Project kick-off: five-axis servo desktop robot arm kit with a twin suction cup tool

Schools, clubs and hobbyists want to teach pick-and-place on an ordinary bench. Specialist dealers will sell the kit, so every drive must be a hobby servo that they already stock, and the owner must be able to replace any of them. The owner builds the arm with hand tools, a bench vice and a torque screwdriver. We plan 1,000 kits a year.

What it must do:
- Hold 100 g at full stretch, with the cups at least 240 mm from the base's vertical axis.
- Pick flat pieces of 80 x 25 mm and larger off the bench, cups square to it, 130 mm from that axis, with the height uncertain by 3 mm in all.
- Turn at least 150 degrees on each axis.
- Swing a quarter turn, loaded and stretched, in 0.7 s.

What it must fit:
- Benches with M4 inserts on a 50 mm grid. The base with its plugs, but without the cables behind it, may take 120 x 120 mm.
- The owner's 7.2 V, 15 A supply, whose switch is the stop, and the owner's controller with five servo pulse outputs. No plug may go in the wrong way round.
- The owner's vacuum pump, 0.6 bar below the room's pressure, on hose of 4 mm bore.

The arm should weigh no more than 800 g without supply, controller and pump, so that a pupil can carry it and a dealer can post it. It works indoors in the dry, and will be taken apart and rebuilt by beginners.

We are a small sheet-metal shop. We can't make dies or moulds, and we have nobody to assemble arms, so the kits leave us as parts.

The designer's answer:

**Holding 100 g at full stretch**

The shoulder decides this arm, so I begin there. I take 81 mm from shoulder to elbow, 76 mm to the wrist and 119.5 mm on to the cups' lips, which is 276.5 mm. The shoulder lies 6.5 mm behind the base axis, so the cups reach 270 mm from that axis.

I estimate 70 g for the upper arm, 170 g for the forearm with two servos, 85 g for the wrist and 75 g for the tool. With their centres 40, 119, 200 and 248 mm out and the payload at the lips, the shoulder holds 9.81 x (0.070 x 40 + 0.170 x 119 + 0.085 x 200 + 0.075 x 248 + 0.1 x 276.5) / 1,000 = 0.85 N m. By the same sum the elbow holds about 0.48 and the wrist 0.22 N m.

A standard-size servo of 25.5 kg cm stalls at 2.5 N m on 7.2 V and holds about a third of that for long, 0.85 N m. The shoulder therefore has no reserve for long holds. I look at two ways out:

- **Elbow servo beside the shoulder, driving through a rod.** This takes 62 g away from a point 91 mm out, which saves 0.055 N m. It adds a rod and its pivots for a beginner to align.
- **A smaller servo for tool roll.** One of 20 g would save about 0.08 N m, but the dealer would then stock a second servo and the kit a second spline.

I keep five equal servos, each at its own joint, which leaves the shoulder with no margin. Before release, a balance spring between the shoulder bracket and the upper arm must therefore take part of the load; its force has to be worked out, because it also adds to what the servo must give when the cups press on the bench. Its anchors have to be worked out too, since the shoulder turns on to 70 degrees past upright, where the arm's weight pulls the other way. The model doesn't have this spring yet.

The base lifts nothing, but it must accelerate the stretched arm. The inertia is about 0.017 kg m². Reaching 180 degrees a second in 0.1 s takes 0.017 x 31 = 0.53 N m. At that speed a servo that runs free at 370 degrees a second still gives 2.5 x (1 - 180/370) = 1.3 N m. A quarter turn then takes 0.6 s.

**Forks of folded sheet**

If a link hung on a servo's horn alone, a stall of the base would wrench the servo's output bearings, which both sit in a gear case 15 mm deep: at least 2.5 / 0.015 = 167 N on each. So each pitch joint is a fork, with the horn in one cheek and a 5 x 8 x 2.5 mm flanged bearing in the other. Over roughly 50 mm the same stall gives 50 N. Only the tool hangs on its servo's own bearings: at full stretch it and the payload bend them with about 0.09 N m, or 0.09 / 0.015 = 6 N on each.

The links are 2 mm 5052 sheet, cut by laser and bent to a 2 mm inside radius. That suits our shop and needs no special dies. The threads set the thickness. Each idler's M3 screw has only the sheet's four turns, and at 0.35 N m it pulls 0.35 / (0.2 x 0.003) = 580 N, about half of what they bear.

The servo's body is 27 mm deep below its ears. With 0.5 mm of air and the far wall, the forearm and the shoulder bracket become 29.5 mm wide. The forearm's length follows from two servos end to end: at 76 mm between shafts their ears are 2 mm apart.

The upper arm is 54 mm wide. That leaves 4 mm beside the inner link's far wall: 2.8 mm to slide the fork over the spline, and 1.2 mm of play. A fixed stub on that wall would block the move, so the idler's pin goes in last, from outside. It floats 0.25 mm round its screw and settles in line with the shaft before it is tightened. The servo's side seats on the floor of an open notch, and the idler's thread is drilled in a jig that locates in that notch.

**A turntable that doesn't lean on its servo**

The base servo stands upright with its end cap 0.5 mm above the bench. A 25 x 37 x 7 mm bearing above it takes the tipping load. Its outer ring sits 1 mm deep in the base and 1 mm deep in a retainer. The retainer bridges a 5 mm gap on bare screws, so it works as a spring. Four M3 screws at 0.15 N m press with 4 x 250 = 1,000 N, while a stalled shoulder prises with 2.5 / 0.0185 = 135 N. I estimate 300 MPa in the ring, too much for 5052, so this one piece is 7075-T6.

A turned 6061 hub and a flat disc clamp the inner ring. The servo's plate hangs on four standoffs in 3.8 mm holes and is tightened last, so the servo centres itself under the bearing. A shim of 0.1 to 0.5 mm fills what is left under the horn.

The base is one hat-shaped sheet. Its foot slots are 100 mm apart across and 46.5 mm along, and are long enough for the 50 mm grid.

**Cups, air and leads**

One cup would let an 80 mm piece swing about it, so two cups of 20 mm stand 50 mm apart. Inside an 18 mm lip, 0.6 bar gives 254 mm² x 0.06 = 15 N a cup, against 1 N of payload. At full stretch the piece hangs on its side, and a friction of 0.3 on both cups still holds 9 N. One hose joins them, so the work must cover both.

Bought spring holders give 4 mm of stroke. With 3 mm taken up they press with 2 x 1.2 x (2.5 + 3) = 13.2 N. At 130 mm that loads the shoulder with 13.2 x 0.137 = 1.8 N m, less about 0.4 from the arm's own weight. The balance spring adds its share, and one that carried the whole 0.85 N m would bring this to 1.8 - 0.4 + 0.85 = 2.25 N m, or 2.6 at the full 4 mm of stroke, above the 2.5 of a stall. It must therefore carry less. Even then the servo can press only for a moment.

Five servos stall at 5 x 2.85 = 14.3 A, so the junction board needs a 15 A fuse. Its servo sockets are keyed. That fuse and the supply inlet and pulse header, both to be keyed, are still missing from the model. The board stands in the base's open back. The 15 A fuse alone would let a chafed, shorted lead carry the supply's whole 15 A through 22 AWG wire and 3 A plugs, which can burn. Each servo socket therefore has its own 3 A fuse, just above the 2.85 A of a stall. It sits in a holder above the socket, so the owner can change it without soldering.

The leads are 600 mm long, and the wrist and roll servos get 300 mm extensions. A bow under the upper arm has 55 mm to spare where folding the elbow takes 38. A loop on the bench gives up 150 mm where base and shoulder take 105. One clip at each end of the loop keeps any pull off servos and sockets.

**Building it, and getting back in**

The order is base, bearing with its hub, and retainer, then disc and shoulder bracket, then the base servo from below with its centre screw from above. Shoulder servo, upper arm, forearm, wrist and tool follow, and last the leads are wrapped, clipped and plugged in.

The forks at shoulder and elbow come off by the idler pin and the horn's centre screw, and the wrist's by these and four M2 screws. The balance spring goes on after the shoulder's fork and must come off before it. The base servo is the awkward one. The shoulder servo covers its centre screw, so the upper arm and the shoulder servo must come off first.

**Against the brief**

- 100 g at full stretch: not met for long holds. The sum gives 0.85 N m against 0.85 before the leads' weight, so there is no margin and the leads take it over. To be tested with the spring, at the full 7.2 V.
- Reach of 240 mm: met, 270 mm.
- Picking at 130 mm, cups square: met. With the wrist axis 119.5 mm above the bench, the limit is √(157² - 36.5²) - 6.5 = 146 mm.
- Pieces of 80 x 25 mm: met, as the cups span 70 x 20 mm.
- 3 mm of height error: within the 4 mm of stroke, pressed only briefly, but the 1 mm left is just 0.4 degrees at the shoulder. The servos' error has to be tested, and the balance spring worked out for pressing.
- 150 degrees an axis: met. The servos turn 180, though the wrist's ears meet the upper arm about 6 degrees before the elbow is fully folded. Some other poses bring the tool or forearm against the base or bench, and the controller must avoid them.
- Quarter turn in 0.7 s: 0.6 s calculated, to be tested.
- Bench grid: met. Space: 108 x 100 mm with the servo plugs, which leaves the owner's supply and pulse plugs 36 mm out from the board, to be checked once their sockets are placed. The cable loop lies up to about 130 mm behind the axis.
- Vacuum hose and keyed servo plugs: met. Supply and pulses: open until the board has its inlet, 15 A fuse and header. Nothing stops a lead going into another servo's socket, so both must be numbered.
- 800 g: about 660 g estimated for the arm, perhaps 725 g with board, fuses and wiring but without the balance spring, to be weighed.
- Servos each replaceable by the owner: met, with the long way round for the base. Stocked: to be asked of the dealers, as the leads must be 600 mm long; shorter ones need more extensions.
- Owner's tools: met, but the retainer's 0.15 N m does need the torque screwdriver.
- Rebuilding by beginners: to be tested. The idlers' threads strip at about twice their 0.35 N m, and many screws need fresh thread lock each time. If those threads wear out, they must be made longer.
- No dies or moulds, and no arms assembled here: met. The junction board has to go into the kit ready soldered, and the bottom plate with the board's standoffs clinched in.
- 1,000 kits a year: not shown. The shop's hours for 12,000 blanks and 15,000 bends have to be worked out.
- Indoors in the dry: met, as bare aluminium and blackened steel suit it.

The servos have no brakes, so the arm may sink when the supply is switched off. The balance spring will ease this at the shoulder, at the price of a joint less simple to build. If the elbow's and wrist's gears don't hold 0.48 and 0.22 N m unpowered, they need springs too.

design.py (build123d, millimetres) builds the pieces and their assembly, and ends with product, the parts list, where each made piece names the folder of its shop programs. Its other words: bodies: what moves as one, the first standing still; joins: how the copies of a body hold; joints: a tree, each at 0 in the pose drawn; stops: copies that meet at the end of a range; springs: their two ends; cables: drawn only; order: each copy with the way it comes from, and how far; show: about six seconds of the product at work; stands: false if it is held, hung or bolted down; mounted: what a wall, door or bench holds; yearly: how many are made in a year; spec: the ratings, loads, sizes and flows of such a product; drives: what moves each axis; tools: tool points with their payload. Part 1 of 2:

FILE: design.py
"""Five-axis servo desktop arm kit with a twin suction cup tool."""

from math import cos, radians, sin, sqrt, tan

from build123d import *


# ---------------------------------------------------------------- sheet and screw holes
T = 2.0  # every sheet
BEND_R = 2.0  # inside radius of one thickness, the least for 5052 on the brake
BEND = BEND_R + T  # from an outer face to the end of its bend
RELIEF = 1.0  # slit where a flat tab stands beside a bend
M2, M2_5, M3, M5, M10 = 2.0, 2.5, 3.0, 5.0, 10.0
M2_CLEAR, M2_5_CLEAR, M3_CLEAR = 2.2, 2.7, 3.4
PILOT = 8.0  # a horn's hub, and an idler bearing's outside
PIVOT_HOLE = PILOT - 0.01  # reamed in line: the hub slips in, the bearing is a light press
LEAD = 0.3  # lead-in chamfer on turned pieces and pivot holes
KEY_HOLE = 6.5  # passes the head of a horn's centre screw
SUNK_HEAD = {M2: 3.8, M3: 5.5}  # ISO 7046
SINK_PLAY = 0.1  # a countersink is so much wider than its head
CLINCH_D, CLINCH_L = 4.2, 6.0  # self-clinching standoff M3 x 6

SHOULDER_BACK, SHOULDER_Z = 6.5, 83.0
UPPER_ARM_L, FOREARM_L = 81.0, 76.0
YAW = -57.0  # of the arm's plane, from +x
SHOULDER_ANGLE = 33.5  # above level
ELBOW_ANGLE, WRIST_ANGLE = -39.5, -67.0  # from the link before
ROLL_ANGLE = -4.0
TRAVEL = 180.0  # of every servo
BASE_FIRST, SHOULDER_FIRST, ELBOW_FIRST, WRIST_FIRST, ROLL_FIRST = -180.0, -20.0, -164.0, -110.0, -90.0  # where the travels begin

# ---------------------------------------------------------------- standard-size servo; z = 0 under its ears, on its shaft
SERVO_L, SERVO_W = 40.0, 20.5
SERVO_NOSE = 10.0  # shaft to the near end of the case
SERVO_MID = SERVO_L / 2 - SERVO_NOSE
SERVO_BOTTOM, CAP_TOP, MIDDLE_TOP, SERVO_SHOULDER, SERVO_TOP = -27.0, -20.5, -1.5, 12.0, 13.5
EAR_L, EAR_W, EAR_T, EAR_HOLE = 54.0, 18.5, 2.5, 4.3
EAR_PITCH = (48.0, 10.0)
EAR_HOLES = [(SERVO_MID + i * EAR_PITCH[0] / 2, j * EAR_PITCH[1] / 2) for i in (-1, 1) for j in (-1, 1)]
GROMMET_L, LEAD_Z = 2.0, -23.5
COLLAR_TOP, SPLINE_L = 14.5, 2.8
TEETH, SPLINE_D, SPLINE_ROOT = 25, 5.9, 5.4  # 25T servo spline
SPLINE_TAP = 7.0
SERVO_CORNER, SEAT_PLAY = 1.2, 0.25  # the case's radius, which its windows follow, and the play round it
NOTCH_PLAY = 0.15  # at each end of a pitch servo, whose side seats on its notch's floor: the notch, not the ears' holes, sets it in line with its idler

# ---------------------------------------------------------------- 25T disc horn; z = 0 on the face of its hub
HORN_D, HORN_T, WRIST_HORN_T, HORN_HUB_L, HORN_BOSS_L = 20.0, 3.0, 2.0, 4.0, 0.8
HORN_HUB_D = PILOT - 0.05
HORN_FACE, WRIST_HORN_FACE = HORN_HUB_L + HORN_T, HORN_HUB_L + WRIST_HORN_T
HORN_R = 7.0  # four holes on a circle of 14
HORN_BORE = 3.2
SOCKET_DEPTH = SPLINE_L + 0.2  # a push fit with no play; the centre screw draws the hub onto the shaft's collar
ELBOW_HORN_TURN, BASE_HORN_TURN = 27.0, 45.0
HORN_OUT = COLLAR_TOP + HORN_FACE  # a servo's seat to its horn's outer face

# ---------------------------------------------------------------- across the arm; y = 0 on the base axis
SEAT_Y = -14.0  # outer face of the walls that carry the pitch servos
BACK_Y = 15.5  # outer face of the walls behind them
WRIST_NEAR_Y = SEAT_Y - COLLAR_TOP - WRIST_HORN_FACE - T
UPPER_NEAR_Y = SEAT_Y - HORN_OUT + HORN_T
FAR_Y = 21.5  # outer face of both far cheeks
IDLER_BORE, IDLER_W, IDLER_FLANGE_D, IDLER_FLANGE_T = 5.0, 2.5, 9.2, 0.6  # MF85ZZ, 5 x 8 x 2.5, which ends flush inside its cheek
IDLER_Y = FAR_Y + IDLER_FLANGE_T - IDLER_W
PIN_D, PIN_BORE, PIN_L, PIN_HEAD_D, PIN_HEAD_T = IDLER_BORE - 0.02, 3.5, 8.0, 6.0, 0.8  # the idler slides on it, and so takes up the fork's width
FORK_PLAY = FAR_Y - T - BACK_Y - SPLINE_L  # 1.2 in all, as a fork with its horn on passes over a spline and the wall behind it

# ---------------------------------------------------------------- base
BASE_W, BASE_H = 84.0, 44.5
TOP_FRONT, TOP_BACK = -34.5, 21.0
FOOT_X, FOOT_FRONT, FOOT_BACK, FOOT_WAIST_X = 54.0, -38.5, 25.5, 49.0
FOOT_GAP = (-20.0, 7.0)  # window through the foot's bend
FOOT_GAP_TOP = 5.5
FOOT_SLOT_X, FOOT_SLOT_W, FOOT_SLOT_L, FOOT_SLOT_Y = 50.0, 4.4, 10.5, (-29.5, 17.0)  # for M4 bench screws
NOSE_Y = -51.0
FRONT_SCREWS = [(side * 26.0, TOP_FRONT) for side in (-1, 1)]
FRONT_W, FRONT_Y, FRONT_BOTTOM, FLANGE_BACK = 66.0, -45.0, 13.0, -30.5
UNDER_TOP = BASE_H - T

BEARING_BORE, BEARING_D, BEARING_W = 25.0, 37.0, 7.0  # 6805
SEAT_DEPTH, SEAT_HOLE = 1.0, 34.5
BEARING_Z = BASE_H - SEAT_DEPTH
RETAINER_D, RETAINER_BORE, LUG_D = 47.0, 35.4, 7.0
BROW_D, BROW_START, BROW_SPAN = 50.0, -114.0, 69.0  # the ring is wider toward the front
RETAINER_Z = BEARING_Z + BEARING_W - SEAT_DEPTH
RETAINER_PITCH = 34.0
RETAINER_HOLES = [(i * RETAINER_PITCH / 2, j * RETAINER_PITCH / 2) for i in (-1, 1) for j in (-1, 1)]
STANDOFF_L, STANDOFF_AF = 15.0, 5.0
BOTTOM_PLATE_TOP = UNDER_TOP - STANDOFF_L
FLOAT_HOLE = 3.8  # lets the base servo centre itself in its horn before its plate is tightened
RACE_D, HUB_FLANGE_T, HUB_GAP, HUB_BORE = 28.0, 1.0, 0.15, 20.2
HUB_SEAT_D = BEARING_BORE + 0.01  # k6
HORN_SHIM_T = 0.3  # chosen from 0.1 to 0.5 to fill the gap under the base horn: its centre screw clamps it on the shaft, and the 6805 still sets the height
HUB_Z = BEARING_Z - HUB_FLANGE_T
HUB_H = HUB_FLANGE_T + BEARING_W - HUB_GAP
HUB_DEPTH = BOTTOM_PLATE_TOP + HORN_OUT + HORN_SHIM_T - HUB_Z
DISC_Z = BEARING_Z + BEARING_W

# ---------------------------------------------------------------- shoulder bracket, upper arm, forearm, wrist
BRACKET_Z = DISC_Z + T
SERVO_TILT = 33.0  # of the shoulder servo, down to the front
BRACKET_BACK, BRACKET_NEAR_FRONT, BRACKET_FAR_FRONT = -3.5, 14.5, 14.0
POST_FLARE = 5.0  # the near bend runs out so far under the front post, in a quarter round that clears the retainer's screws
POST_END = 17.5  # a servo's shaft to the end of the post under its near ear
TIE_D, TIE_L, TIE_TAP = 5.0, BACK_Y - SEAT_Y - 2 * T, 7.5  # two ties close the shoulder bracket into a frame

UPPER_BACK_SLOPE = 5.0
UPPER_BACK_REAR, UPPER_BACK_H, UPPER_BACK_L = -8.5, 24.7, 77.0
CABLE_NOTCH_Y, CABLE_NOTCH_W, CABLE_NOTCH_L = 8.0, 9.0, 7.0

FOREARM_TOP, FOREARM_BOTTOM = 19.0, -10.0
FOREARM_BACK = (-7.5, 74.5)
LEAD_WINDOW_X = 40.0

WRIST_L, WRIST_EAR_R, WRIST_ROOT_W, WRIST_WEB_W = 50.0, 11.0, 20.0, 29.0
WRIST_MID_Y = (WRIST_NEAR_Y + FAR_Y) / 2
ROLL_Y = WRIST_MID_Y + SERVO_MID
NUT_BAR_L, NUT_BAR_H, NUT_BAR_IN, NUT_BAR_OUT, NUT_BAR_BEVEL = 16.0, 4.5, 3.5, 2.7, 1.6

# ---------------------------------------------------------------- tool; z = 0 on the roll horn's face, toward the cups
TOOL_DISC_D, TOOL_SPACER_D, TOOL_SPACER_L = 32.0, 5.0, 4.0
TOOL_STEP = T + TOOL_SPACER_L
PLATE_Z = 2 * TOOL_STEP
PLATE_L, PLATE_W, PLATE_HUB_R = 64.0, 15.5, 10.5
LIP_X, LIP_W, LIP_H = 16.5, 24.0, 10.0  # the plate's folded lip
LIP_HOLE_Z, LIP_HOLE_D, LIP_HOLE_PITCH = 7.2, 2.5, 17.5
CUP_PITCH = 50.0
NUT_AF, NUT_H = 13.0, 3.0  # M10 x 1
SLEEVE_L, SLEEVE_NECK_D, SLEEVE_NECK_L, SLEEVE_AF, SLEEVE_HEX_L = 17.5, 8.0, 3.5, 12.0, 2.0
GUIDE_D, GUIDE_L, SLEEVE_BORE = 5.0, 10.0, 6.0
SLEEVE_Z = PLATE_Z + T + SLEEVE_HEX_L  # its end face
STROKE = 4.0
SPRING_D, SPRING_WIRE, SPRING_TURNS, SPRING_L, SPRING_FREE = 9.5, 0.7, 4, 9.5, 12.0
STEM_D, STEM_COLLAR_D, STEM_TAP = GUIDE_D - 0.05, 7.5, 7.0
BODY_AF, BODY_H = 11.0, 8.5
BODY_Z = SLEEVE_Z + SPRING_L
PORT_Z = BODY_Z + BODY_H / 2
NIPPLE_D, NIPPLE_L, BEAD_D, BEAD_L, AIR_D = 6.0, 5.0, 7.2, 1.5, 2.5
SEAL_D, SEAL_BORE, SEAL_T = 8.0, 5.1, 1.0  # hard red fibre, so that a fitting comes up tight on it
BARB_THREAD_L, BARB_AF, BARB_HEX_L, BARB_BORE = 4.5, 7.0, 2.0, 2.0  # M5 pneumatic stud
BARB_TIP_D, BARB_ROOT_D, BARB_D, BARB_PITCH, BARB_BACK, BARB_RIDGES, BARB_L = 3.6, 4.1, 4.6, 1.6, 0.4, 4, 9.5  # for hose of 4 inside
PORT_FACE = BODY_AF / 2 + SEAL_T
HOSE_D, HOSE_BORE = 6.0, 4.0
HOSE_L = CUP_PITCH - 2 * (PORT_FACE + BARB_HEX_L)
CUP_D, CUP_H, CUP_NECK_D, CUP_FOLD_D, CUP_WAIST_D, CUP_WALL = 20.0, 14.0, 12.5, 16.0, 11.5, 0.8
CUP_FOLD_Z, CUP_WAIST_Z = 9.0, 11.4
CUP_BORE = NIPPLE_D - 0.4
CUP_Z = BODY_Z + BODY_H

# ---------------------------------------------------------------- harness
VOLTS, FUSE_AMPS, STALL_AMPS = 7.2, 15.0, 2.85
WIRE_D, THIN_WRAP_D, THICK_WRAP_D = 1.3, 6.2, 8.0
LEAD_L, EXTENSION_L = 600.0, 300.0  # the longest ways as drawn are 540 and 210
WRAP_PITCH, WRAP_GAP = 11.0, 0.7
PLUG_L, PLUG_W, PLUG_T, PLUG_PITCH, PLUG_KEY, CONTACT = 14.0, 7.9, 2.7, 2.54, 0.7, 0.64  # JR servo plug, for square pins
CONTACT_GRIP = 0.04  # its sprung contacts stand so much narrower than the pins
SHROUD_PLAY, SHROUD_WALL, SHROUD_H, CONTACT_L = 0.1, 0.8, 7.0, 5.5  # its socket
SOCKET_T, SOCKET_W = PLUG_T + 2 * (SHROUD_PLAY + SHROUD_WALL), PLUG_W + 2 * (SHROUD_PLAY + SHROUD_WALL)
HEADER_FLOOR, HEADER_TAIL, COUPLING_FLOOR = 2.0, 3.0, 8.0  # the socket on a board, and on a lead
CLIP_BORE, CLIP_T, CLIP_W, CLIP_REACH = 6.0, 1.0, 9.0, 7.5  # P-clip, which grips the wrap
CLIP_AXIS = CLIP_T + CLIP_BORE / 2
ARM_CLIP, ARM_CLIP_SLOPE = (14.0, 3.0), 15.0  # its screw in the upper arm's far cheek
PANEL_Y, PANEL_W, PANEL_BOTTOM = 27.0, 76.0, 3.0  # the bottom plate's flange in the base's open back
BASE_CLIP = (-32.5, 13.0)  # its screw in that flange
BOARD_L, BOARD_W, BOARD_T, BOARD_CORNER, BOARD_X, BOARD_Z = 56.0, 30.0, 1.6, 2.0, 8.0, 17.5
BOARD_HOLE_D, BOARD_HOLES = 3.2, [(side * 24.0, 0) for side in (-1, 1)]
SOCKET_PITCH, SOCKET_HOLE_D = 5.5, 1.0
SOCKET_PLACES = [(18.0 - k * SOCKET_PITCH, -6.0) for k in range(5)]  # on the board: base, shoulder, elbow, wrist, roll
SERVO_FUSE_AMPS, FUSE_L, FUSE_W, FUSE_H, FUSE_UP = 3.0, 9.7, 5.0, 3.8, 11.0  # in its holder, so far above the middle of its socket


# ================================================================ sketches and sections
def outline(corners):
    """A closed outline through (x, y) or (x, y, corner radius)."""
    with BuildSketch() as sketch:
        with BuildLine():
            Polyline([c[:2] for c in corners], close=True)
        make_face()
        for x, y, *radius in corners:
            if radius:
                fillet(sketch.vertices().sort_by_distance((x, y, 0))[0], radius[0])
    return sketch.sketch


def mirrored(half):
    """The corners of an outline that is symmetric about x = 0, from those on its right."""
    return half + [(-x, *rest) for x, *rest in reversed(half)]


def bend_section(centre, one_way, other_way):
    """The quarter ring of a bend, between the outward directions of its two legs."""
    with BuildSketch(Plane(centre, x_dir=one_way, z_dir=Vector(one_way).cross(Vector(other_way)))) as ring:
        Circle(BEND)
        Circle(BEND_R, mode=Mode.SUBTRACT)
        Rectangle(BEND, BEND, align=Align.MIN, mode=Mode.INTERSECT)
    return ring.sketch


def across(y):
    """The plane of a cheek; its sketches are extruded toward -y."""
    return Plane.XZ.offset(-y)


def horn_holes(turn=0.0):
    return [(HORN_R * cos(radians(turn + a)), HORN_R * sin(radians(turn + a))) for a in range(0, 360, 90)]


def sink_d(thread):
    return SUNK_HEAD[thread] + SINK_PLAY


def spline_corners():
    radii = (SPLINE_D / 2, SPLINE_ROOT / 2)
    return [(radii[k % 2] * cos(radians(k * 180 / TEETH)), radii[k % 2] * sin(radians(k * 180 / TEETH))) for k in range(2 * TEETH)]


def corner_radius(across_flats):
    return across_flats / 2 / cos(radians(30))


def hexagon_envelope(across_flats, z0, z1):
    """Half section that chamfers the corners of a hexagon at 30 degrees."""
    r, corner = across_flats / 2, corner_radius(across_flats)
    drop = (corner - r) * tan(radians(30))
    return [(0, z0), (r, z0), (corner + (corner - r), z0 + 2 * drop), (corner + (corner - r), z1 - 2 * drop), (r, z1), (0, z1)]


def upright(corners):
    """A half section (radius, z), to be revolved about z."""
    return Plane.XZ * outline(corners)


# ================================================================ base
def make_base():
    half, wall_top, flat = BASE_W / 2, BASE_H - BEND, BASE_W / 2 - BEND
    foot_root = half + BEND_R
    with BuildPart() as base:
        # top, with its keyed front edge and two screw tabs
        with BuildSketch(Plane.XY.offset(UNDER_TOP)):
            add(outline([(flat, TOP_BACK), (-flat, TOP_BACK), (-flat, TOP_FRONT), (-29.5, TOP_FRONT, 0.5), (-29.5, -38, 1), (-22.5, -38, 1),
                         (-22, -32.5, 1), (-12, -32.5, 1), (-11, -35, 1), (0.5, -35, 1), (1.5, -33.5, 1), (13, -33.5, 1), (14, -31, 1),
                         (22, -31, 1), (22.5, -38, 1), (29.5, -38, 1), (29.5, TOP_FRONT, 0.5), (flat, TOP_FRONT)]))
            Circle(SEAT_HOLE / 2, mode=Mode.SUBTRACT)
            with Locations(*FRONT_SCREWS):
                Circle(M3_CLEAR / 2, mode=Mode.SUBTRACT)
            with Locations(*RETAINER_HOLES):  # tapped
                Circle(M3 / 2, mode=Mode.SUBTRACT)
            with Locations((-4, -31.5)):
                Circle(1.5, mode=Mode.SUBTRACT)
        extrude(amount=T)
        # right wall
        extrude(bend_section((flat, TOP_FRONT, wall_top), (1, 0, 0), (0, 0, 1)), amount=TOP_BACK - TOP_FRONT, dir=(0, 1, 0))
        with BuildSketch(Plane.YZ.offset(half - T)):
            add(outline([(TOP_BACK, wall_top), (TOP_FRONT, wall_top), (TOP_FRONT, wall_top - RELIEF, 0.4), (TOP_FRONT - RELIEF, wall_top - RELIEF, 0.4),
                         (TOP_FRONT - RELIEF, UNDER_TOP), (-42, UNDER_TOP, 2), (NOSE_Y, 37.5, 1.5), (NOSE_Y, 19.5, 2), (FOOT_FRONT, BEND),
                         (FOOT_GAP[0], BEND), (FOOT_GAP[0], FOOT_GAP_TOP, 1), (FOOT_GAP[1], FOOT_GAP_TOP, 1), (FOOT_GAP[1], BEND),
                         (FOOT_BACK, BEND), (FOOT_BACK, 13, 10), (17.5, 30, 6), (17.5, 36, 4)]))
            add(outline([(-14.5, 13.5, 2), (12, 13.5, 2), (12, 19, 3), (7.5, 26, 3), (-14.5, 26, 2)]), mode=Mode.SUBTRACT)
            with Locations((-32.5, 34.3)):
                SlotOverall(12, 4.4, mode=Mode.SUBTRACT)
            with Locations((-46.7, 31)):
                SlotOverall(10, 4.4, rotation=90, mode=Mode.SUBTRACT)
            with Locations((-46.7, 21.5)):
                Circle(2.2, mode=Mode.SUBTRACT)
        extrude(amount=T)
        # right foot
        for start, end in ((FOOT_FRONT, FOOT_GAP[0]), (FOOT_GAP[1], FOOT_BACK)):
            extrude(bend_section((foot_root, start, BEND), (-1, 0, 0), (0, 0, -1)), amount=end - start, dir=(0, 1, 0))
        with BuildSketch():
            add(outline([(foot_root, FOOT_FRONT), (FOOT_X, FOOT_FRONT, 2), (FOOT_X, -21.5, 1), (FOOT_WAIST_X, -19, 1), (FOOT_WAIST_X, 6, 1),
                         (FOOT_X, 8.5, 1), (FOOT_X, FOOT_BACK, 1), (foot_root, FOOT_BACK)]))
            with Locations(*[(FOOT_SLOT_X, y) for y in FOOT_SLOT_Y]):
                SlotOverall(FOOT_SLOT_L, FOOT_SLOT_W, rotation=90, mode=Mode.SUBTRACT)
        extrude(amount=T)
        # left wall and foot
        mirror(split(base.part, Plane.YZ.offset(flat), mode=Mode.PRIVATE), Plane.YZ)
        # seat of the 6805's outer ring
        with BuildSketch(Plane.XY.offset(BEARING_Z)):
            Circle(BEARING_D / 2)
        extrude(amount=SEAT_DEPTH, mode=Mode.SUBTRACT)
    return base.part


def make_front_plate():
    half, top = FRONT_W / 2, UNDER_TOP - BEND
    with BuildPart() as plate:
        with BuildSketch(Plane.XY.offset(UNDER_TOP - T)):
            add(outline(mirrored([(half, FRONT_Y + BEND), (half, FLANGE_BACK, 1)])))
            with Locations(*FRONT_SCREWS, (18.5, TOP_FRONT)):
                Circle(M3_CLEAR / 2, mode=Mode.SUBTRACT)
            with Locations((-16, TOP_FRONT)):
                SlotOverall(9.5, 3.2, mode=Mode.SUBTRACT)
            with Locations((-4, -35)):
                RectangleRounded(8.5, 4.5, 1, mode=Mode.SUBTRACT)
            with Locations((8, FLANGE_BACK)):  # leaves a slit before the top's edge
                RectangleRounded(7.5, 8, 1, mode=Mode.SUBTRACT)
        extrude(amount=T)
        extrude(bend_section((-half, FRONT_Y + BEND, top), (0, -1, 0), (0, 0, 1)), amount=FRONT_W, dir=(1, 0, 0))
        with BuildSketch(across(FRONT_Y + T)):
            add(outline([(half, top), (-half, top), (-half, 27.5, 0.5), (-31, 27, 1), (-31, 23, 1), (-half, 22.5, 0.5), (-half, FRONT_BOTTOM, 1),
                         (-18.5, FRONT_BOTTOM, 1), (-17, 14.5, 1), (17, 14.5, 1), (18.5, FRONT_BOTTOM, 1), (half, FRONT_BOTTOM, 1),
                         (half, 25.5, 1), (27, 25.5, 1), (27, 34.5, 1), (half, 34.5, 1)]))
            with Locations((-7.5, 23), (7.5, 23)):
                SlotOverall(10.5, 3.5, rotation=90, mode=Mode.SUBTRACT)
            with Locations((-16.5, 20.5), (16.5, 20.5)):
                Circle(1.6, mode=Mode.SUBTRACT)
            with Locations((-25.5, 16.6), (25.5, 16.6)):
                SlotOverall(8.5, 3.2, mode=Mode.SUBTRACT)
        extrude(amount=T)
    return plate.part


def on_panel(x, z, *radius):
    """A place on the bottom plate's flange, from its place in the base."""
    return (x, z - BOTTOM_PLATE_TOP + T, *radius)


BOARD_POSTS = [on_panel(BOARD_X - x, BOARD_Z + y) for x, y in BOARD_HOLES]


def make_bottom_plate():
    """Carries the base servo, and on its flange the junction board and the harness's clip; x runs along the servo."""
    edge, root, bend_end = RETAINER_PITCH / 2 + 4.5, BEND - PANEL_Y, T - BEND
    with BuildPart() as plate:
        with BuildSketch():
            add(outline([(root, -edge), (edge, -edge, 4), (39, -14.5, 3), (39, 14.5, 3), (edge, edge, 4), (root, edge)]))
            with Locations((SERVO_MID, 0)):
                RectangleRounded(SERVO_L + 2 * SEAT_PLAY, SERVO_W + 2 * SEAT_PLAY, SERVO_CORNER, mode=Mode.SUBTRACT)
            with Locations((-SERVO_NOSE, 0)):  # passes the lead's grommet
                RectangleRounded(2 * (GROMMET_L + SEAT_PLAY), 5.5, 1, mode=Mode.SUBTRACT)
            with Locations(*EAR_HOLES):
                Circle(M3_CLEAR / 2, mode=Mode.SUBTRACT)
            with Locations(*RETAINER_HOLES):
                Circle(FLOAT_HOLE / 2, mode=Mode.SUBTRACT)
        extrude(amount=T)
        extrude(bend_section((root, -edge, bend_end), (-1, 0, 0), (0, 0, 1)), amount=2 * edge, dir=(0, 1, 0))
        with BuildSketch(Plane.YZ.offset(-PANEL_Y)):
            add(outline(mirrored([(edge, bend_end), (edge, bend_end - RELIEF, 0.4), (PANEL_W / 2, bend_end - RELIEF, 3), on_panel(PANEL_W / 2, PANEL_BOTTOM, 2)])))
            with Locations(*BOARD_POSTS):
                Circle(CLINCH_D / 2, mode=Mode.SUBTRACT)
            with Locations(on_panel(*BASE_CLIP)):  # tapped
                Circle(M3 / 2, mode=Mode.SUBTRACT)
        extrude(amount=T)
    return plate.part


def make_junction_board():
    """The base's connector: a keyed inlet for the supply, a fuse, a header for the five pulses, and a socket with its own fuse for each servo."""
    with BuildPart() as board:
        with BuildSketch():
            RectangleRounded(BOARD_L, BOARD_W, BOARD_CORNER)
            with Locations(*BOARD_HOLES):
                Circle(BOARD_HOLE_D / 2, mode=Mode.SUBTRACT)
            with Locations(*SOCKET_PLACES), GridLocations(0, PLUG_PITCH, 1, 3):
                Circle(SOCKET_HOLE_D / 2, mode=Mode.SUBTRACT)
        extrude(amount=BOARD_T)
    return board.part


def make_bearing_retainer():
    """A spring ring, hence of hard alloy: its screws at 0.15 N m press it on the 6805 with 1,000 N, seven times what the shoulder's stall prises, and bend it to 300 of 500 MPa.
    They run in the base's own threads, and the standoffs, tightened on them from below with 0.4 N m, lock them there and are clamped to the base without the ring."""
    with BuildSketch() as brow:
        Circle(BROW_D / 2)
        Polygon((0, 0), *[(BROW_D * cos(radians(a)), BROW_D * sin(radians(a))) for a in (BROW_START, BROW_START + BROW_SPAN)], align=None, mode=Mode.INTERSECT)
    with BuildPart() as ring:
        with BuildSketch() as plan:
            Circle(RETAINER_D / 2)
            with Locations(*RETAINER_HOLES):
                Circle(LUG_D / 2)
            fillet([v for v in plan.vertices() if abs(Vector(v).length - RETAINER_D / 2) < 0.01 and abs(v.Y) > 1], 1.5)
            add(brow.sketch)
            with Locations((-RETAINER_D / 2, 0)):  # index tab
                RectangleRounded(4.5, 2.5, 0.6)
            Circle(RETAINER_BORE / 2, mode=Mode.SUBTRACT)
            with Locations(*RETAINER_HOLES):
                Circle(M3_CLEAR / 2, mode=Mode.SUBTRACT)
        extrude(amount=T)
        with BuildSketch():  # seat of the 6805's outer ring
            Circle(BEARING_D / 2)
        extrude(amount=SEAT_DEPTH, mode=Mode.SUBTRACT)
    return ring.part


# ================================================================ turntable
def make_turntable_hub():
    """Stands in the 6805's bore, over the base horn."""
    seat = HUB_SEAT_D / 2
    with BuildPart() as hub:
        revolve(upright([(HUB_BORE / 2 + LEAD, 0), (RACE_D / 2, 0), (RACE_D / 2, HUB_FLANGE_T), (seat, HUB_FLANGE_T), (seat, HUB_H - LEAD),
                         (seat - LEAD, HUB_H), (PILOT / 2, HUB_H), (PILOT / 2, HUB_DEPTH), (HUB_BORE / 2, HUB_DEPTH), (HUB_BORE / 2, LEAD)]), Axis.Z)
        with Locations(Plane.XY.offset(HUB_H)), Locations(*horn_holes()):
            Hole(M3_CLEAR / 2)
    return hub.part


def make_turntable_disc():
    """Clamps the 6805's inner ring on the hub."""
    with BuildPart() as disc:
        with BuildSketch():
            Circle(RACE_D / 2)
            Circle(KEY_HOLE / 2, mode=Mode.SUBTRACT)
            with Locations(*horn_holes()):
                Circle(M3_CLEAR / 2, mode=Mode.SUBTRACT)
        extrude(amount=T)
    return disc.part


def by_shoulder_servo(along, up, *radius):
    """A corner of the shoulder bracket, from its place along and above the tilted servo."""
    c, s = cos(radians(SERVO_TILT)), sin(radians(SERVO_TILT))
    return (-SHOULDER_BACK + along * c + up * s, SHOULDER_Z - BRACKET_Z - along * s + up * c, *radius)


TIE_HOLES = [by_shoulder_servo(*hole) for hole in EAR_HOLES[:2]]


def make_shoulder_bracket():
    near, far = SEAT_Y + BEND, BACK_Y - BEND
    rear, front, floor = -SERVO_NOSE - NOTCH_PLAY, SERVO_L - SERVO_NOSE + NOTCH_PLAY, -SERVO_W / 2
    post_top, post_front = 9.5, 2 * SERVO_MID + POST_END
    with BuildPart() as bracket:
        with BuildSketch():  # foot
            add(outline([(BRACKET_BACK, near), (BRACKET_NEAR_FRONT, near), (BRACKET_NEAR_FRONT, 0, 10), (BRACKET_FAR_FRONT, far), (BRACKET_BACK, far),
                         (-9.5, far, 4), (-9.5, near, 4)]))
            Circle(KEY_HOLE / 2, mode=Mode.SUBTRACT)
            with Locations(*horn_holes(BASE_HORN_TURN)):
                Circle(M3_CLEAR / 2, mode=Mode.SUBTRACT)
        extrude(amount=T)
        # near bend; its flared end is cut square to the sheet, so the cut widens from the bend's axis outward
        extrude(bend_section((BRACKET_BACK, near, BEND), (0, -1, 0), (0, 0, -1)), amount=BRACKET_NEAR_FRONT + POST_FLARE - BRACKET_BACK, dir=(1, 0, 0))
        for drop in (BEND_R / 2, BEND + BEND_R):
            with BuildSketch(Plane((BRACKET_NEAR_FRONT + POST_FLARE, near, BEND - drop), x_dir=(1, 0, 0), z_dir=(0, 1, 1))):
                Ellipse(POST_FLARE, drop * sqrt(2))
        loft(mode=Mode.SUBTRACT)
        # near wall, with the servo's open notch between two posts
        with BuildSketch(across(SEAT_Y + T)):
            add(outline([(BRACKET_BACK, BEND), (21, BEND, 2), by_shoulder_servo(post_front, post_top, 1.5), by_shoulder_servo(front, post_top, 1),
                         by_shoulder_servo(front, floor, SERVO_CORNER), by_shoulder_servo(rear, floor, SERVO_CORNER), by_shoulder_servo(rear, post_top, 1),
                         by_shoulder_servo(-POST_END, post_top, 2), by_shoulder_servo(-POST_END, -10, 4), by_shoulder_servo(-8, -17.5, 4),
                         (BRACKET_BACK, 8, 2)]))
            with Locations(*[by_shoulder_servo(*hole) for hole in EAR_HOLES]):
                Circle(M3_CLEAR / 2, mode=Mode.SUBTRACT)
        extrude(amount=T)
        # far wall, with the idler's thread and the ties' sunk screws
        extrude(bend_section((BRACKET_BACK, far, BEND), (0, 1, 0), (0, 0, -1)), amount=BRACKET_FAR_FRONT - BRACKET_BACK, dir=(1, 0, 0))
        with BuildSketch(across(BACK_Y)):
            add(outline([(BRACKET_BACK, BEND), (BRACKET_FAR_FRONT, BEND), (BRACKET_FAR_FRONT, 20, 8), by_shoulder_servo(4, post_top, 6),
                         by_shoulder_servo(-18.5, post_top, 4.5), by_shoulder_servo(-18.5, -post_top, 4.5), (BRACKET_BACK, 12, 4)]))
            with Locations(by_shoulder_servo(0, 0)):
                Circle(M3 / 2, mode=Mode.SUBTRACT)
        extrude(amount=T)
        with Locations(*[Plane((x, BACK_Y, z), z_dir=(0, 1, 0)) for x, z in TIE_HOLES]):
            CounterSinkHole(M3_CLEAR / 2, sink_d(M3) / 2, depth=T, counter_sink_angle=90)
    return bracket.part


def make_shoulder_tie():
    """Takes a rear screw of the shoulder servo at one end, and the far wall's at the other."""
    with BuildPart() as tie:
        with BuildSketch():
            Circle(TIE_D / 2)
        extrude(amount=TIE_L)
        with Locations(-Plane.XY, Plane.XY.offset(TIE_L)):
            CounterBoreHole(1.25, M3 / 2, TIE_TAP, depth=TIE_TAP + 1.5)
    return tie.part


# ================================================================ upper arm, forearm, wrist; x along the link from its first axis
UPPER_BACK = Plane.XY.location * Pos(UPPER_BACK_REAR, 0, UPPER_BACK_H) * Rot(0, UPPER_BACK_SLOPE, 0)  # on the back's outer face


def by_upper_back(along, down, *radius):
    """A corner of a cheek, from its place along and below the sloping back."""
    point = (UPPER_BACK * Pos(along, 0, -down)).position
    return (point.X, point.Z, *radius)


def make_upper_arm():
    near, far, end = UPPER_NEAR_Y + BEND, FAR_Y - BEND, UPPER_BACK_L
    notch = (CABLE_NOTCH_Y - CABLE_NOTCH_W / 2, CABLE_NOTCH_Y + CABLE_NOTCH_W / 2)
    back = Plane(UPPER_BACK)
    with BuildPart() as arm:
        with BuildSketch(back):
            add(outline([(0, near), (end, near), (end, notch[0], 1), (end - CABLE_NOTCH_L, notch[0], 1.5), (end - CABLE_NOTCH_L, notch[1], 1.5),
                         (end, notch[1], 1), (end, far), (0, far)]))
        extrude(amount=-T)
        for y, way in ((near, -1), (far, 1)):
            extrude(bend_section(back.from_local_coords((0, y, -BEND)), (0, way, 0), back.z_dir), amount=end, dir=back.x_dir)
        # two cheeks of one outline; the far one's four small holes pass the driver to the near one's screws
        with BuildSketch(across(UPPER_NEAR_Y + T), across(FAR_Y)):
            add(outline([by_upper_back(-5, BEND, 4), (-20.5, 15.5, 5), (-19.5, 7.5, 1.5), (-13, 6.5, 1.5), (-12.5, 2.3, 1.5), (-17, 0.8, 1.5),
                         (-3, -16.5, 5), (14.5, -17.7, 8), (30.5, -12.7, 8), (66.5, -12.7, 3), (70.5, -14.7, 3), (86, -14.7, 8), (99, -5.5, 4),
                         (100.5, 4, 20), (93, 15.3, 5), (86, 15.8, 0.8), (85, 13.3, 1.5), (81.3, 13.5, 1.5), (80.3, 16, 0.8),
                         by_upper_back(end + RELIEF, 1.5), by_upper_back(end + RELIEF, BEND + RELIEF, 0.4), by_upper_back(end, BEND + RELIEF, 0.4),
                         by_upper_back(end, BEND)]))
            add(outline([(20.7, 3, 1.5), (51.5, 0.5, 2), (56, 4, 2), (56, 9.2, 2), (20.7, 11.7, 1.5)]), mode=Mode.SUBTRACT)
            with Locations((-15.5, 13)):
                Circle(2, mode=Mode.SUBTRACT)
            for x, turn in ((0, 0), (UPPER_ARM_L, ELBOW_HORN_TURN)):
                with Locations((x, 0)), Locations(*horn_holes(turn)):
                    Circle(HORN_BORE / 2, mode=Mode.SUBTRACT)
        extrude(amount=T)
        with Locations(*[Plane((x, y, 0), z_dir=(0, y, 0)) for x in (0, UPPER_ARM_L) for y in (UPPER_NEAR_Y, FAR_Y)]):
            CounterSinkHole(PIVOT_HOLE / 2, PIVOT_HOLE / 2 + LEAD, depth=T, counter_sink_angle=90)
        with Locations(Plane((ARM_CLIP[0], FAR_Y, ARM_CLIP[1]), z_dir=(0, 1, 0))):  # tapped, for the harness's clip
            Hole(M3 / 2, depth=T)
    return arm.part


FOREARM_EAR_HOLES = EAR_HOLES + [(FOREARM_L - x, z) for x, z in EAR_HOLES]


def make_forearm():
    near, far, wall_top = SEAT_Y + BEND, BACK_Y - BEND, FOREARM_TOP - BEND
    rear, front = FOREARM_BACK
    tip, notch = FOREARM_L + POST_END, SERVO_L + 2 * NOTCH_PLAY
    wall = [(-POST_END, FOREARM_BOTTOM, 3), (tip, FOREARM_BOTTOM, 2), (tip, 14.5, 2), (front + RELIEF, 17.3), (front + RELIEF, wall_top - RELIEF, 0.4),
            (front, wall_top - RELIEF, 0.4), (front, wall_top), (rear, wall_top), (-13.5, 13, 4), (-POST_END, 8, 4)]
    with BuildPart() as arm:
        with BuildSketch(Plane.XY.offset(FOREARM_TOP - T)):
            add(outline([(rear, near), (front, near), (front, far), (rear, far)]))
        extrude(amount=T)
        for y, way in ((near, -1), (far, 1)):
            extrude(bend_section((rear, y, wall_top), (0, way, 0), (0, 0, 1)), amount=front - rear, dir=(1, 0, 0))
        # near wall: two open notches for the servos, end to end
        with BuildSketch(across(SEAT_Y + T)):
            add(outline(wall))
            with Locations((SERVO_MID, 0), (FOREARM_L - SERVO_MID, 0)):
                RectangleRounded(notch, SERVO_W, SERVO_CORNER, mode=Mode.SUBTRACT)
            with Locations((SERVO_MID, FOREARM_BOTTOM), (FOREARM_L - SERVO_MID, FOREARM_BOTTOM)):  # the mouths, with a lead-in
                add(outline(mirrored([(notch / 2 + LEAD, 0), (notch / 2, SERVO_CORNER)])), mode=Mode.SUBTRACT)
            with Locations(*FOREARM_EAR_HOLES):
                Circle(M3_CLEAR / 2, mode=Mode.SUBTRACT)
        extrude(amount=T)
        # far wall, with the idlers' threads
        with BuildSketch(across(BACK_Y)):
            add(outline(wall))
            with Locations((0, 0), (FOREARM_L, 0)):
                Circle(M3 / 2, mode=Mode.SUBTRACT)
            with Locations((LEAD_WINDOW_X, 0)):  # passes the roll servo's lead and plug
                SlotOverall(11, 7, rotation=90, mode=Mode.SUBTRACT)
        extrude(amount=T)
    return arm.part


WRIST_EAR_HOLES = [(ROLL_Y - along, z) for along, z in EAR_HOLES]


def make_wrist_bracket():
    near, far, root, half, web = WRIST_NEAR_Y + BEND, FAR_Y - BEND, WRIST_L - BEND, WRIST_ROOT_W / 2, WRIST_WEB_W / 2
    with BuildPart() as wrist:
        with BuildSketch(Plane.YZ.offset(WRIST_L - T)):
            add(outline([(near, -half), (near + 4, -web, 1.5), (far - 2, -web, 1.5), (far, -half), (far, half), (far - 2, web, 1.5), (near + 4, web, 1.5), (near, half)]))
            with Locations((WRIST_MID_Y, 0)):
                RectangleRounded(SERVO_L + 2 * SEAT_PLAY, SERVO_W + 2 * SEAT_PLAY, SERVO_CORNER, mode=Mode.SUBTRACT)
            with Locations((ROLL_Y + SERVO_NOSE, 0)):  # passes the lead's grommet
                RectangleRounded(2 * (GROMMET_L + SEAT_PLAY), 5.5, 1, mode=Mode.SUBTRACT)
        extrude(amount=T)
        for y, way in ((near, -1), (far, 1)):
            extrude(bend_section((root, y, -half), (0, way, 0), (1, 0, 0)), amount=WRIST_ROOT_W, dir=(0, 0, 1))
        with BuildSketch(across(WRIST_NEAR_Y + T), across(FAR_Y)):
            Circle(WRIST_EAR_R)
            add(outline([(0, 8.7), (0, -9), (6, -9), (14.5, -2.5, 3), (31, -2.5, 3), (41.5, -half, 2), (root, -half), (root, half), (41, half, 1.5),
                         (37, 12.7, 1.5), (17.5, 12.7, 1.5), (13.5, 8.7, 1.5)]))
            Circle(PIVOT_HOLE / 2, mode=Mode.SUBTRACT)
            with Locations((30, 8.3)):
                SlotOverall(12.5, 3.6, mode=Mode.SUBTRACT)
        extrude(amount=T)
        # drilled after bending: the idler's lead-in, the horn's four countersunk screws, and the servo's four screws
        with Locations(Plane((0, FAR_Y, 0), z_dir=(0, 1, 0))):
            CounterSinkHole(PIVOT_HOLE / 2, PIVOT_HOLE / 2 + LEAD, depth=T, counter_sink_angle=90)
        with Locations(across(WRIST_NEAR_Y)), Locations(*horn_holes()):
            CounterSinkHole(M2_CLEAR / 2, sink_d(M2) / 2, depth=T, counter_sink_angle=90)
        with Locations(Plane.YZ.offset(WRIST_L)), Locations(*WRIST_EAR_HOLES):
            Hole(M3_CLEAR / 2, depth=BEND)
    return wrist.part


NUT_BAR_SECTION = [(-NUT_BAR_IN, 0), (NUT_BAR_OUT - NUT_BAR_BEVEL, 0), (NUT_BAR_OUT, NUT_BAR_BEVEL), (NUT_BAR_OUT, NUT_BAR_H), (-NUT_BAR_IN, NUT_BAR_H)]
NUT_BAR_HOLES = [(side * EAR_PITCH[1] / 2, 0) for side in (-1, 1)]


def make_nut_bar():
    """Stands for two nuts where no spanner reaches: in the wrist's corners, its bevel toward the bend, between the forearm's servos, and behind the base servo."""
    with BuildPart() as bar:
        with BuildSketch(Plane.YZ):
            Polygon(*NUT_BAR_SECTION, align=None)
        extrude(amount=NUT_BAR_L / 2, both=True)
        with Locations(Plane.XY.offset(NUT_BAR_H)), Locations(*NUT_BAR_HOLES):
            Hole(M3 / 2)
    return bar.part


def make_idler_pin():
    """Goes in from outside through the idler, on its screw, and stands on the wall behind the servo.
    It floats 0.25 round the screw and is tightened last, so that it settles in line with the servo's shaft; friction then holds 115 N, where a stall of the base asks 50."""
    pin, head, neck = PIN_D / 2, PIN_HEAD_D / 2, PIN_L - PIN_HEAD_T
    with BuildPart() as sleeve:
        revolve(upright([(PIN_BORE / 2, 0), (pin - LEAD, 0), (pin, LEAD), (pin, neck), (head, neck), (head, PIN_L), (PIN_BORE / 2, PIN_L)]), Axis.Z)
    return sleeve.part


# ================================================================ suction tool
def make_tool_disc():
    with BuildPart() as disc:
        with BuildSketch():
            Circle(TOOL_DISC_D / 2)
            Circle(PILOT / 2 + 0.1, mode=Mode.SUBTRACT)
            with Locations(*horn_holes()):
                Circle(M2_5_CLEAR / 2, mode=Mode.SUBTRACT)
            with PolarLocations(12.3, 2):
                Circle(1.5, mode=Mode.SUBTRACT)
            with PolarLocations(TOOL_DISC_D / 2, 2, start_angle=90):
                Circle(2, mode=Mode.SUBTRACT)
        extrude(amount=T)
    return disc.part


def make_tool_plate():
    end, half, lip, root = PLATE_L / 2, PLATE_W / 2, LIP_W / 2, LIP_X - BEND
    side = [(root, lip), (10.5, lip, 1), (half, lip + 3.5, 2), (half, end, 2), (-half, end, 2), (-half, 8, 3), (-PLATE_HUB_R, 4, 3)]
    with BuildPart() as plate:
        with BuildSketch():
            add(outline(side + [(x, -y, *r) for x, y, *r in reversed(side)]))
            Circle(KEY_HOLE / 2, mode=Mode.SUBTRACT)
            with Locations(*horn_holes()):
                Circle(M2_5_CLEAR / 2, mode=Mode.SUBTRACT)
            with GridLocations(0, CUP_PITCH, 1, 2):
                Circle(M10 / 2 + 0.1, mode=Mode.SUBTRACT)
        extrude(amount=T)
        extrude(bend_section((root, -lip, BEND), (1, 0, 0), (0, 0, -1)), amount=LIP_W, dir=(0, 1, 0))
        with BuildSketch(Plane.YZ.offset(LIP_X - T)):
            add(outline(mirrored([(lip, BEND), (lip, LIP_H, 1)])))
            with Locations((0, LIP_HOLE_Z)):
                SlotOverall(10, 2.2, mode=Mode.SUBTRACT)
                with GridLocations(LIP_HOLE_PITCH, 0, 2, 1):
                    Circle(LIP_HOLE_D / 2, mode=Mode.SUBTRACT)
        extrude(amount=T)
    return plate.part


def make_link_hose():
    with BuildPart() as hose:
        with BuildSketch():
            Circle(HOSE_D / 2)
            Circle(HOSE_BORE / 2, mode=Mode.SUBTRACT)
        extrude(amount=HOSE_L)
    return hose.part


# ================================================================ bought parts
def make_guide_sleeve():
    """z = 0 on the end that the spring bears on."""
    shoulder, neck = SLEEVE_L - SLEEVE_NECK_L, SLEEVE_NECK_D / 2
    with BuildPart() as sleeve:
        with BuildSketch():
            RegularPolygon(SLEEVE_AF / 2, 6, major_radius=False)
        extrude(amount=SLEEVE_HEX_L)
        revolve(upright([(0, SLEEVE_HEX_L), (M10 / 2, SLEEVE_HEX_L), (M10 / 2, shoulder - 0.7), (M10 / 2 - 0.7, shoulder),
                         (neck, shoulder), (neck, SLEEVE_L - 0.5), (neck - 0.5, SLEEVE_L), (0, SLEEVE_L)]), Axis.Z)
        with Locations(Plane.XY.offset(SLEEVE_L)):  # the stem's guide, under the stop screw's room
            CounterBoreHole(GUIDE_D / 2, SLEEVE_BORE / 2, SLEEVE_L - GUIDE_L)
    return sleeve.part


STEM_TOP = -SPRING_L - GUIDE_L
STEM_END = BODY_H + NIPPLE_L + BEAD_L


def make_cup_stem():
    """z = 0 on the spring's seat, +z toward the cup; the ports lie along y."""
    pin, collar, stop, nipple, bead = STEM_D / 2, STEM_COLLAR_D / 2, STROKE - SPRING_L, NIPPLE_D / 2, BODY_H + NIPPLE_L
    with BuildPart() as stem:
        with BuildSketch():
            RegularPolygon(BODY_AF / 2, 6, major_radius=False)
        extrude(amount=BODY_H)
        revolve(upright(hexagon_envelope(BODY_AF, 0, BODY_H)), Axis.Z, mode=Mode.INTERSECT)
        revolve(upright([(0, STEM_TOP), (pin - LEAD, STEM_TOP), (pin, STEM_TOP + LEAD), (pin, stop), (collar - LEAD, stop), (collar, stop + LEAD), (collar, 0), (0, 0)]), Axis.Z)
        revolve(upright([(0, BODY_H), (nipple, BODY_H), (nipple, bead), (BEAD_D / 2, bead), (BEAD_D / 2, bead + LEAD), (nipple - 0.4, STEM_END), (0, STEM_END)]), Axis.Z)
        with Locations(Plane.XZ.shift_origin((0, 0, BODY_H / 2))):  # both ports, M5
            Hole(M5 / 2)
        with Locations(Plane.XY.offset(STEM_END)):  # air way from the cup
            Hole(AIR_D / 2, depth=STEM_END - BODY_H / 2)
        with Locations((0, 0, STEM_TOP)):  # for the stop screw
            Cylinder(M3 / 2, STEM_TAP, align=(Align.CENTER, Align.CENTER, Align.MIN), mode=Mode.SUBTRACT)
            Cylinder(1.25, STEM_TAP + 1.5, align=(Align.CENTER, Align.CENTER, Align.MIN), mode=Mode.SUBTRACT)
    return stem.part


def barb_ridges():
    """(radius, z) from the tip back to the hexagon."""
    corners = []
    for k in range(BARB_RIDGES):
        z = BARB_L - k * BARB_PITCH
        corners += [((BARB_ROOT_D if k else BARB_TIP_D) / 2, z), (BARB_D / 2, z - BARB_PITCH + BARB_BACK)]
    return corners + [(BARB_ROOT_D / 2, BARB_L - BARB_RIDGES * BARB_PITCH), (BARB_ROOT_D / 2, BARB_HEX_L)]


def make_hose_barb():
    """z = 0 on its sealing face."""
    with BuildPart() as barb:
        with BuildSketch():
            RegularPolygon(BARB_AF / 2, 6, major_radius=False)
        extrude(amount=BARB_HEX_L)
        revolve(upright([(0, BARB_HEX_L), (0, BARB_L), *barb_ridges()]), Axis.Z)
        revolve(upright([*shank(M5, BARB_THREAD_L), (M5 / 2, 0), (0, 0)]), Axis.Z)
        Hole(BARB_BORE / 2)
    return barb.part


def make_cup_spring():
    """As fitted; its closed ends aren't drawn"""
    height = SPRING_L - SPRING_WIRE
    with BuildPart() as spring:
        with BuildLine() as coil:
            Helix(height / SPRING_TURNS, height, (SPRING_D - SPRING_WIRE) / 2, center=(0, 0, SPRING_WIRE / 2))
        with BuildSketch(Plane(coil.line @ 0, z_dir=coil.line % 0)):
            Circle(SPRING_WIRE / 2)
        sweep(is_frenet=True)
    return spring.part


def cup_outside():
    """(radius, z) from the neck to the lip."""
    fold, waist = CUP_FOLD_D / 2, CUP_WAIST_D / 2
    return [(CUP_NECK_D / 2, 0), (CUP_NECK_D / 2, NIPPLE_L + 1.3, 1), (fold, CUP_FOLD_Z - 0.6, 0.8), (fold, CUP_FOLD_Z + 0.6, 0.8), (waist, CUP_WAIST_Z - 0.3, 0.4),
            (waist, CUP_WAIST_Z + 0.4, 0.4), (CUP_D / 2, CUP_H - 0.5), (CUP_D / 2, CUP_H)]


def cup_inside():
    """(radius, z) from the lip back to the neck."""
    fold, waist = CUP_FOLD_D / 2 - CUP_WALL, CUP_WAIST_D / 2 - CUP_WALL
    return [(CUP_D / 2 - 1, CUP_H), (waist, CUP_WAIST_Z + 1, 0.8), (waist, CUP_WAIST_Z - 0.8, 0.8), (fold + 0.3, CUP_FOLD_Z - 0.1, 0.3),
            (CUP_NECK_D / 2 - CUP_WALL, NIPPLE_L + 1.7, 1), (BEAD_D / 2 + 0.4, NIPPLE_L), (CUP_BORE / 2, NIPPLE_L), (CUP_BORE / 2, 0)]


def make_suction_cup():
    """One and a half folds; z = 0 on the neck's end."""
    with BuildPart() as cup:
        revolve(upright(cup_outside() + cup_inside()), Axis.Z)
    return cup.part


def make_horn(hole=M3, face=HORN_FACE):
    hub, rim, top, socket = HORN_HUB_D / 2, HORN_D / 2, face + HORN_BOSS_L, SPLINE_ROOT / 2
    with BuildPart() as horn:
        revolve(upright([(socket + LEAD, 0), (hub - LEAD, 0), (hub, LEAD), (hub, HORN_HUB_L), (rim - LEAD, HORN_HUB_L), (rim, HORN_HUB_L + LEAD), (rim, face - LEAD),
                         (rim - LEAD, face), (hub, face), (hub, top - LEAD), (hub - LEAD, top), (HORN_BORE / 2, top), (HORN_BORE / 2, LEAD), (socket, LEAD)]), Axis.Z)
        with BuildSketch():  # 25T servo spline
            Polygon(*spline_corners(), align=None)
        extrude(amount=SOCKET_DEPTH, mode=Mode.SUBTRACT)
        with Locations(Plane.XY.offset(face)), Locations(*horn_holes()):
            Hole(hole / 2, depth=face - HORN_HUB_L)
    return horn.part


def servo_plan():
    with BuildSketch() as plan:
        with Locations((SERVO_MID, 0)):
            RectangleRounded(SERVO_L, SERVO_W, SERVO_CORNER)
    return plan.sketch

def make_servo_gear_case():
    with BuildPart() as case:
        extrude(Plane.XY.offset(MIDDLE_TOP) * servo_plan(), amount=EAR_T - MIDDLE_TOP)
        extrude(Plane.XY.offset(EAR_T) * servo_plan(), amount=SERVO_SHOULDER - EAR_T, taper=3)
        with BuildSketch(Plane.XZ):  # the roof falls toward the motor's end
            Polygon((24.5, SERVO_SHOULDER), (SERVO_L - SERVO_NOSE, SERVO_SHOULDER), (SERVO_L - SERVO_NOSE, SERVO_SHOULDER - 1.2), align=None)
        extrude(amount=SERVO_W, both=True, mode=Mode.SUBTRACT)
        with BuildSketch(Plane.XY.offset(SERVO_SHOULDER)):  # raised cover of the gears
            Circle(8.7)
            add(outline([(0, -8.7), (24, -8.7, 0.8), (24, 8.7, 0.8), (0, 8.7)]))
        extrude(amount=SERVO_TOP - SERVO_SHOULDER)
        chamfer(case.edges().group_by(Axis.Z)[-1], 0.4)
        with BuildSketch():  # ears
            with Locations((SERVO_MID, 0)):
                RectangleRounded(EAR_L, EAR_W, 2)
            with Locations(*EAR_HOLES):
                Circle(EAR_HOLE / 2, mode=Mode.SUBTRACT)
        extrude(amount=EAR_T)
        with BuildSketch(Plane.XZ):  # a rib on each ear
            with Locations((SERVO_MID, EAR_T)):
                Trapezoid(SERVO_L + 6, 2, 35, align=(Align.CENTER, Align.MIN))
        extrude(amount=0.7, both=True)
        with Locations(Plane.XY.offset(SERVO_TOP)):
            Hole(3.05, depth=6)
    return case.part


def make_servo_middle_case():
    with BuildPart() as case:
        extrude(Plane.XY.offset(CAP_TOP) * servo_plan(), amount=MIDDLE_TOP - CAP_TOP)
    return case.part


def make_servo_end_cap():
    with BuildPart() as cap:
        extrude(Plane.XY.offset(SERVO_BOTTOM) * servo_plan(), amount=CAP_TOP - SERVO_BOTTOM)
        chamfer(cap.edges().group_by(Axis.Z)[0], 0.5)
        with BuildSketch(Plane.XY.offset(SERVO_BOTTOM)):  # four sunk case screws
            with Locations((SERVO_MID, 0)), GridLocations(SERVO_L - 5.5, SERVO_W - 5.5, 2, 2):
                Circle(2)
                Circle(1.6, mode=Mode.SUBTRACT)
                Rectangle(2, 0.5)
                Rectangle(0.5, 2)
        extrude(amount=1, mode=Mode.SUBTRACT)
        with BuildSketch(Plane.YZ.offset(-SERVO_NOSE)):  # the lead's grommet
            with Locations((0, LEAD_Z)):
                RectangleRounded(5, 3.2, 1)
        extrude(amount=-GROMMET_L)
    return cap.part


def make_servo_output():
    with BuildPart() as shaft:
        revolve(upright([(0, SERVO_TOP - 5.9), (3, SERVO_TOP - 5.9), (3, SERVO_TOP + 0.1), (4, SERVO_TOP + 0.1), (4, COLLAR_TOP), (0, COLLAR_TOP)]), Axis.Z)
        with BuildSketch(Plane.XY.offset(COLLAR_TOP)):
            Polygon(*spline_corners(), align=None)
        extrude(amount=SPLINE_L)
        revolve(upright([(SPLINE_D / 2 - LEAD, COLLAR_TOP + SPLINE_L), (SPLINE_D / 2 + LEAD, COLLAR_TOP + SPLINE_L), (SPLINE_D / 2 + LEAD, COLLAR_TOP + SPLINE_L - 2 * LEAD)]),
                Axis.Z, mode=Mode.SUBTRACT)  # lead-in
        with Locations(Plane.XY.offset(COLLAR_TOP + SPLINE_L)):
            Hole(M3 / 2, depth=SPLINE_TAP)
    return shaft.part


def plug_section(play=0.0):
    """Two chamfers key it."""
    half, top = PLUG_W / 2 + play, PLUG_T / 2 + play
    return outline(mirrored([(half, -top), (half, top - PLUG_KEY), (half - PLUG_KEY, top)]))


def make_servo_plug():
    """The lead enters at x = 0."""
    with BuildPart() as plug:
        extrude(Plane.YZ * plug_section(), amount=PLUG_L, dir=(1, 0, 0))
        with BuildSketch(Plane.YZ.offset(PLUG_L)):
            with GridLocations(PLUG_PITCH, 0, 3, 1):
                Rectangle(CONTACT - CONTACT_GRIP, CONTACT - CONTACT_GRIP)
        extrude(amount=-CONTACT_L - 0.5, mode=Mode.SUBTRACT)
        with BuildSketch(Plane.XY.offset(PLUG_T / 2)):
            with Locations((8, 0)), GridLocations(0, PLUG_PITCH, 1, 3):
                Rectangle(3, 1.4)
        extrude(amount=-0.5, mode=Mode.SUBTRACT)
    return plug.part


def make_servo_socket(floor, tail=0.0):
    """In its plug's frame; the tails are for a board."""
    mouth = Plane.YZ.offset(PLUG_L - SHROUD_H)
    with BuildPart() as socket:
        with BuildSketch(mouth):
            Rectangle(SOCKET_W, SOCKET_T)
        extrude(amount=SHROUD_H + floor)
        extrude(mouth * plug_section(SHROUD_PLAY), amount=SHROUD_H, dir=(1, 0, 0), mode=Mode.SUBTRACT)
        with BuildSketch(Plane.YZ.offset(PLUG_L - CONTACT_L)):
            with GridLocations(PLUG_PITCH, 0, 3, 1):
                Rectangle(CONTACT, CONTACT)
        extrude(amount=CONTACT_L + floor + tail)
    return socket.part


def make_servo_fuse():
    """z = 0 on the board; the fuse and its holder are drawn as one"""
    with BuildPart() as fuse:
        with BuildSketch():
            Rectangle(FUSE_W, FUSE_L)
        extrude(amount=FUSE_H)
    return fuse.part


def make_cable_clip():
    """z = 0 on its seat, about its screw; the cable runs along x. Its two leaves are drawn as one"""
    with BuildPart() as clip:
        with BuildSketch():
            Circle(CLIP_W / 2)
            Rectangle(CLIP_W, CLIP_REACH, align=(Align.CENTER, Align.MIN))
            Circle(M3_CLEAR / 2, mode=Mode.SUBTRACT)
        extrude(amount=2 * CLIP_T)
        with Locations(Plane.YZ), Locations((CLIP_REACH, CLIP_AXIS)):
            Cylinder(CLIP_AXIS, CLIP_W)
            Cylinder(CLIP_BORE / 2, CLIP_W, mode=Mode.SUBTRACT)
    return clip.part


def make_ring(bore, outside, height):
    with BuildPart() as ring:
        with BuildSketch():
            Circle(outside / 2)
            Circle(bore / 2, mode=Mode.SUBTRACT)
        extrude(amount=height)
    return ring.part


def make_idler_outer_ring():
    step, land, shield = IDLER_W - IDLER_FLANGE_T, 3.6, 2.95
    with BuildPart() as ring:
        revolve(upright([(land, 0), (PILOT / 2 - 0.1, 0), (PILOT / 2, 0.1), (PILOT / 2, step), (IDLER_FLANGE_D / 2, step), (IDLER_FLANGE_D / 2, IDLER_W),
                         (land, IDLER_W), (land, IDLER_W - 0.2), (shield, IDLER_W - 0.2), (shield, 0.2), (land, 0.2)]), Axis.Z)
    return ring.part


def make_bearing_outer_ring():
    with BuildPart() as ring:
        revolve(upright([(16.7, 0), (BEARING_D / 2, 0), (BEARING_D / 2, BEARING_W), (16.7, BEARING_W), (16.7, BEARING_W - 0.3), (14.45, BEARING_W - 0.3),
                         (14.45, 0.3), (16.7, 0.3)]), Axis.Z)
    return ring.part


def make_hexagon(across_flats, height, bore):
    with BuildPart() as nut:
        with BuildSketch():
            RegularPolygon(across_flats / 2, 6, major_radius=False)
            Circle(bore / 2, mode=Mode.SUBTRACT)
        extrude(amount=height)
        revolve(upright(hexagon_envelope(across_flats, 0, height)), Axis.Z, mode=Mode.INTERSECT)
    return nut.part


def make_lock_nut(d):
    """ISO 10511."""
    flats, hexagon, high = {M2_5: (5.0, 2.0, 2.75), M3: (5.5, 2.4, 4.0)}[d]
    collar = flats / 2 - 0.15
    with BuildPart() as nut:
        add(make_hexagon(flats, hexagon, d))
        revolve(upright([(d / 2, hexagon), (collar, hexagon), (collar, high - 0.4), (collar - 0.4, high), (d / 2, high)]), Axis.Z)
    return nut.part


def shank(d, length):
    return [(0, -length), (0.38 * d, -length), (d / 2, 0.12 * d - length)]


def make_cap_screw(length):
    """ISO 4762 M3."""
    with BuildPart() as screw:
        revolve(upright([*shank(M3, length), (M3 / 2, 0), (2.75, 0), (2.75, 2.7), (2.5, 3), (0, 3)]), Axis.Z)
        with BuildSketch(Plane.XY.offset(3)):
            RegularPolygon(1.25, 6, major_radius=False)
        extrude(amount=-1.65, mode=Mode.SUBTRACT)
    return screw.part


def make_button_screw(d, length):
    """ISO 7380."""
    head, high, key = {M2_5: (4.7, 1.4, 1.5), M3: (5.7, 1.65, 2.0), M5: (9.5, 2.75, 3.0)}[d]
    with BuildPart() as screw:
        with BuildSketch(Plane.XZ):
            with BuildLine():
                Polyline((0.22 * head, high), (0, high), *shank(d, length), (d / 2, 0), (head / 2, 0), (head / 2, 0.15 * high))
                RadiusArc((0.22 * head, high), (head / 2, 0.15 * high), 0.55 * head)
            make_face()
        revolve(axis=Axis.Z)
        with BuildSketch(Plane.XY.offset(high)):
            RegularPolygon(key / 2, 6, major_radius=False)
        extrude(amount=-0.6 * high, mode=Mode.SUBTRACT)
    return screw.part
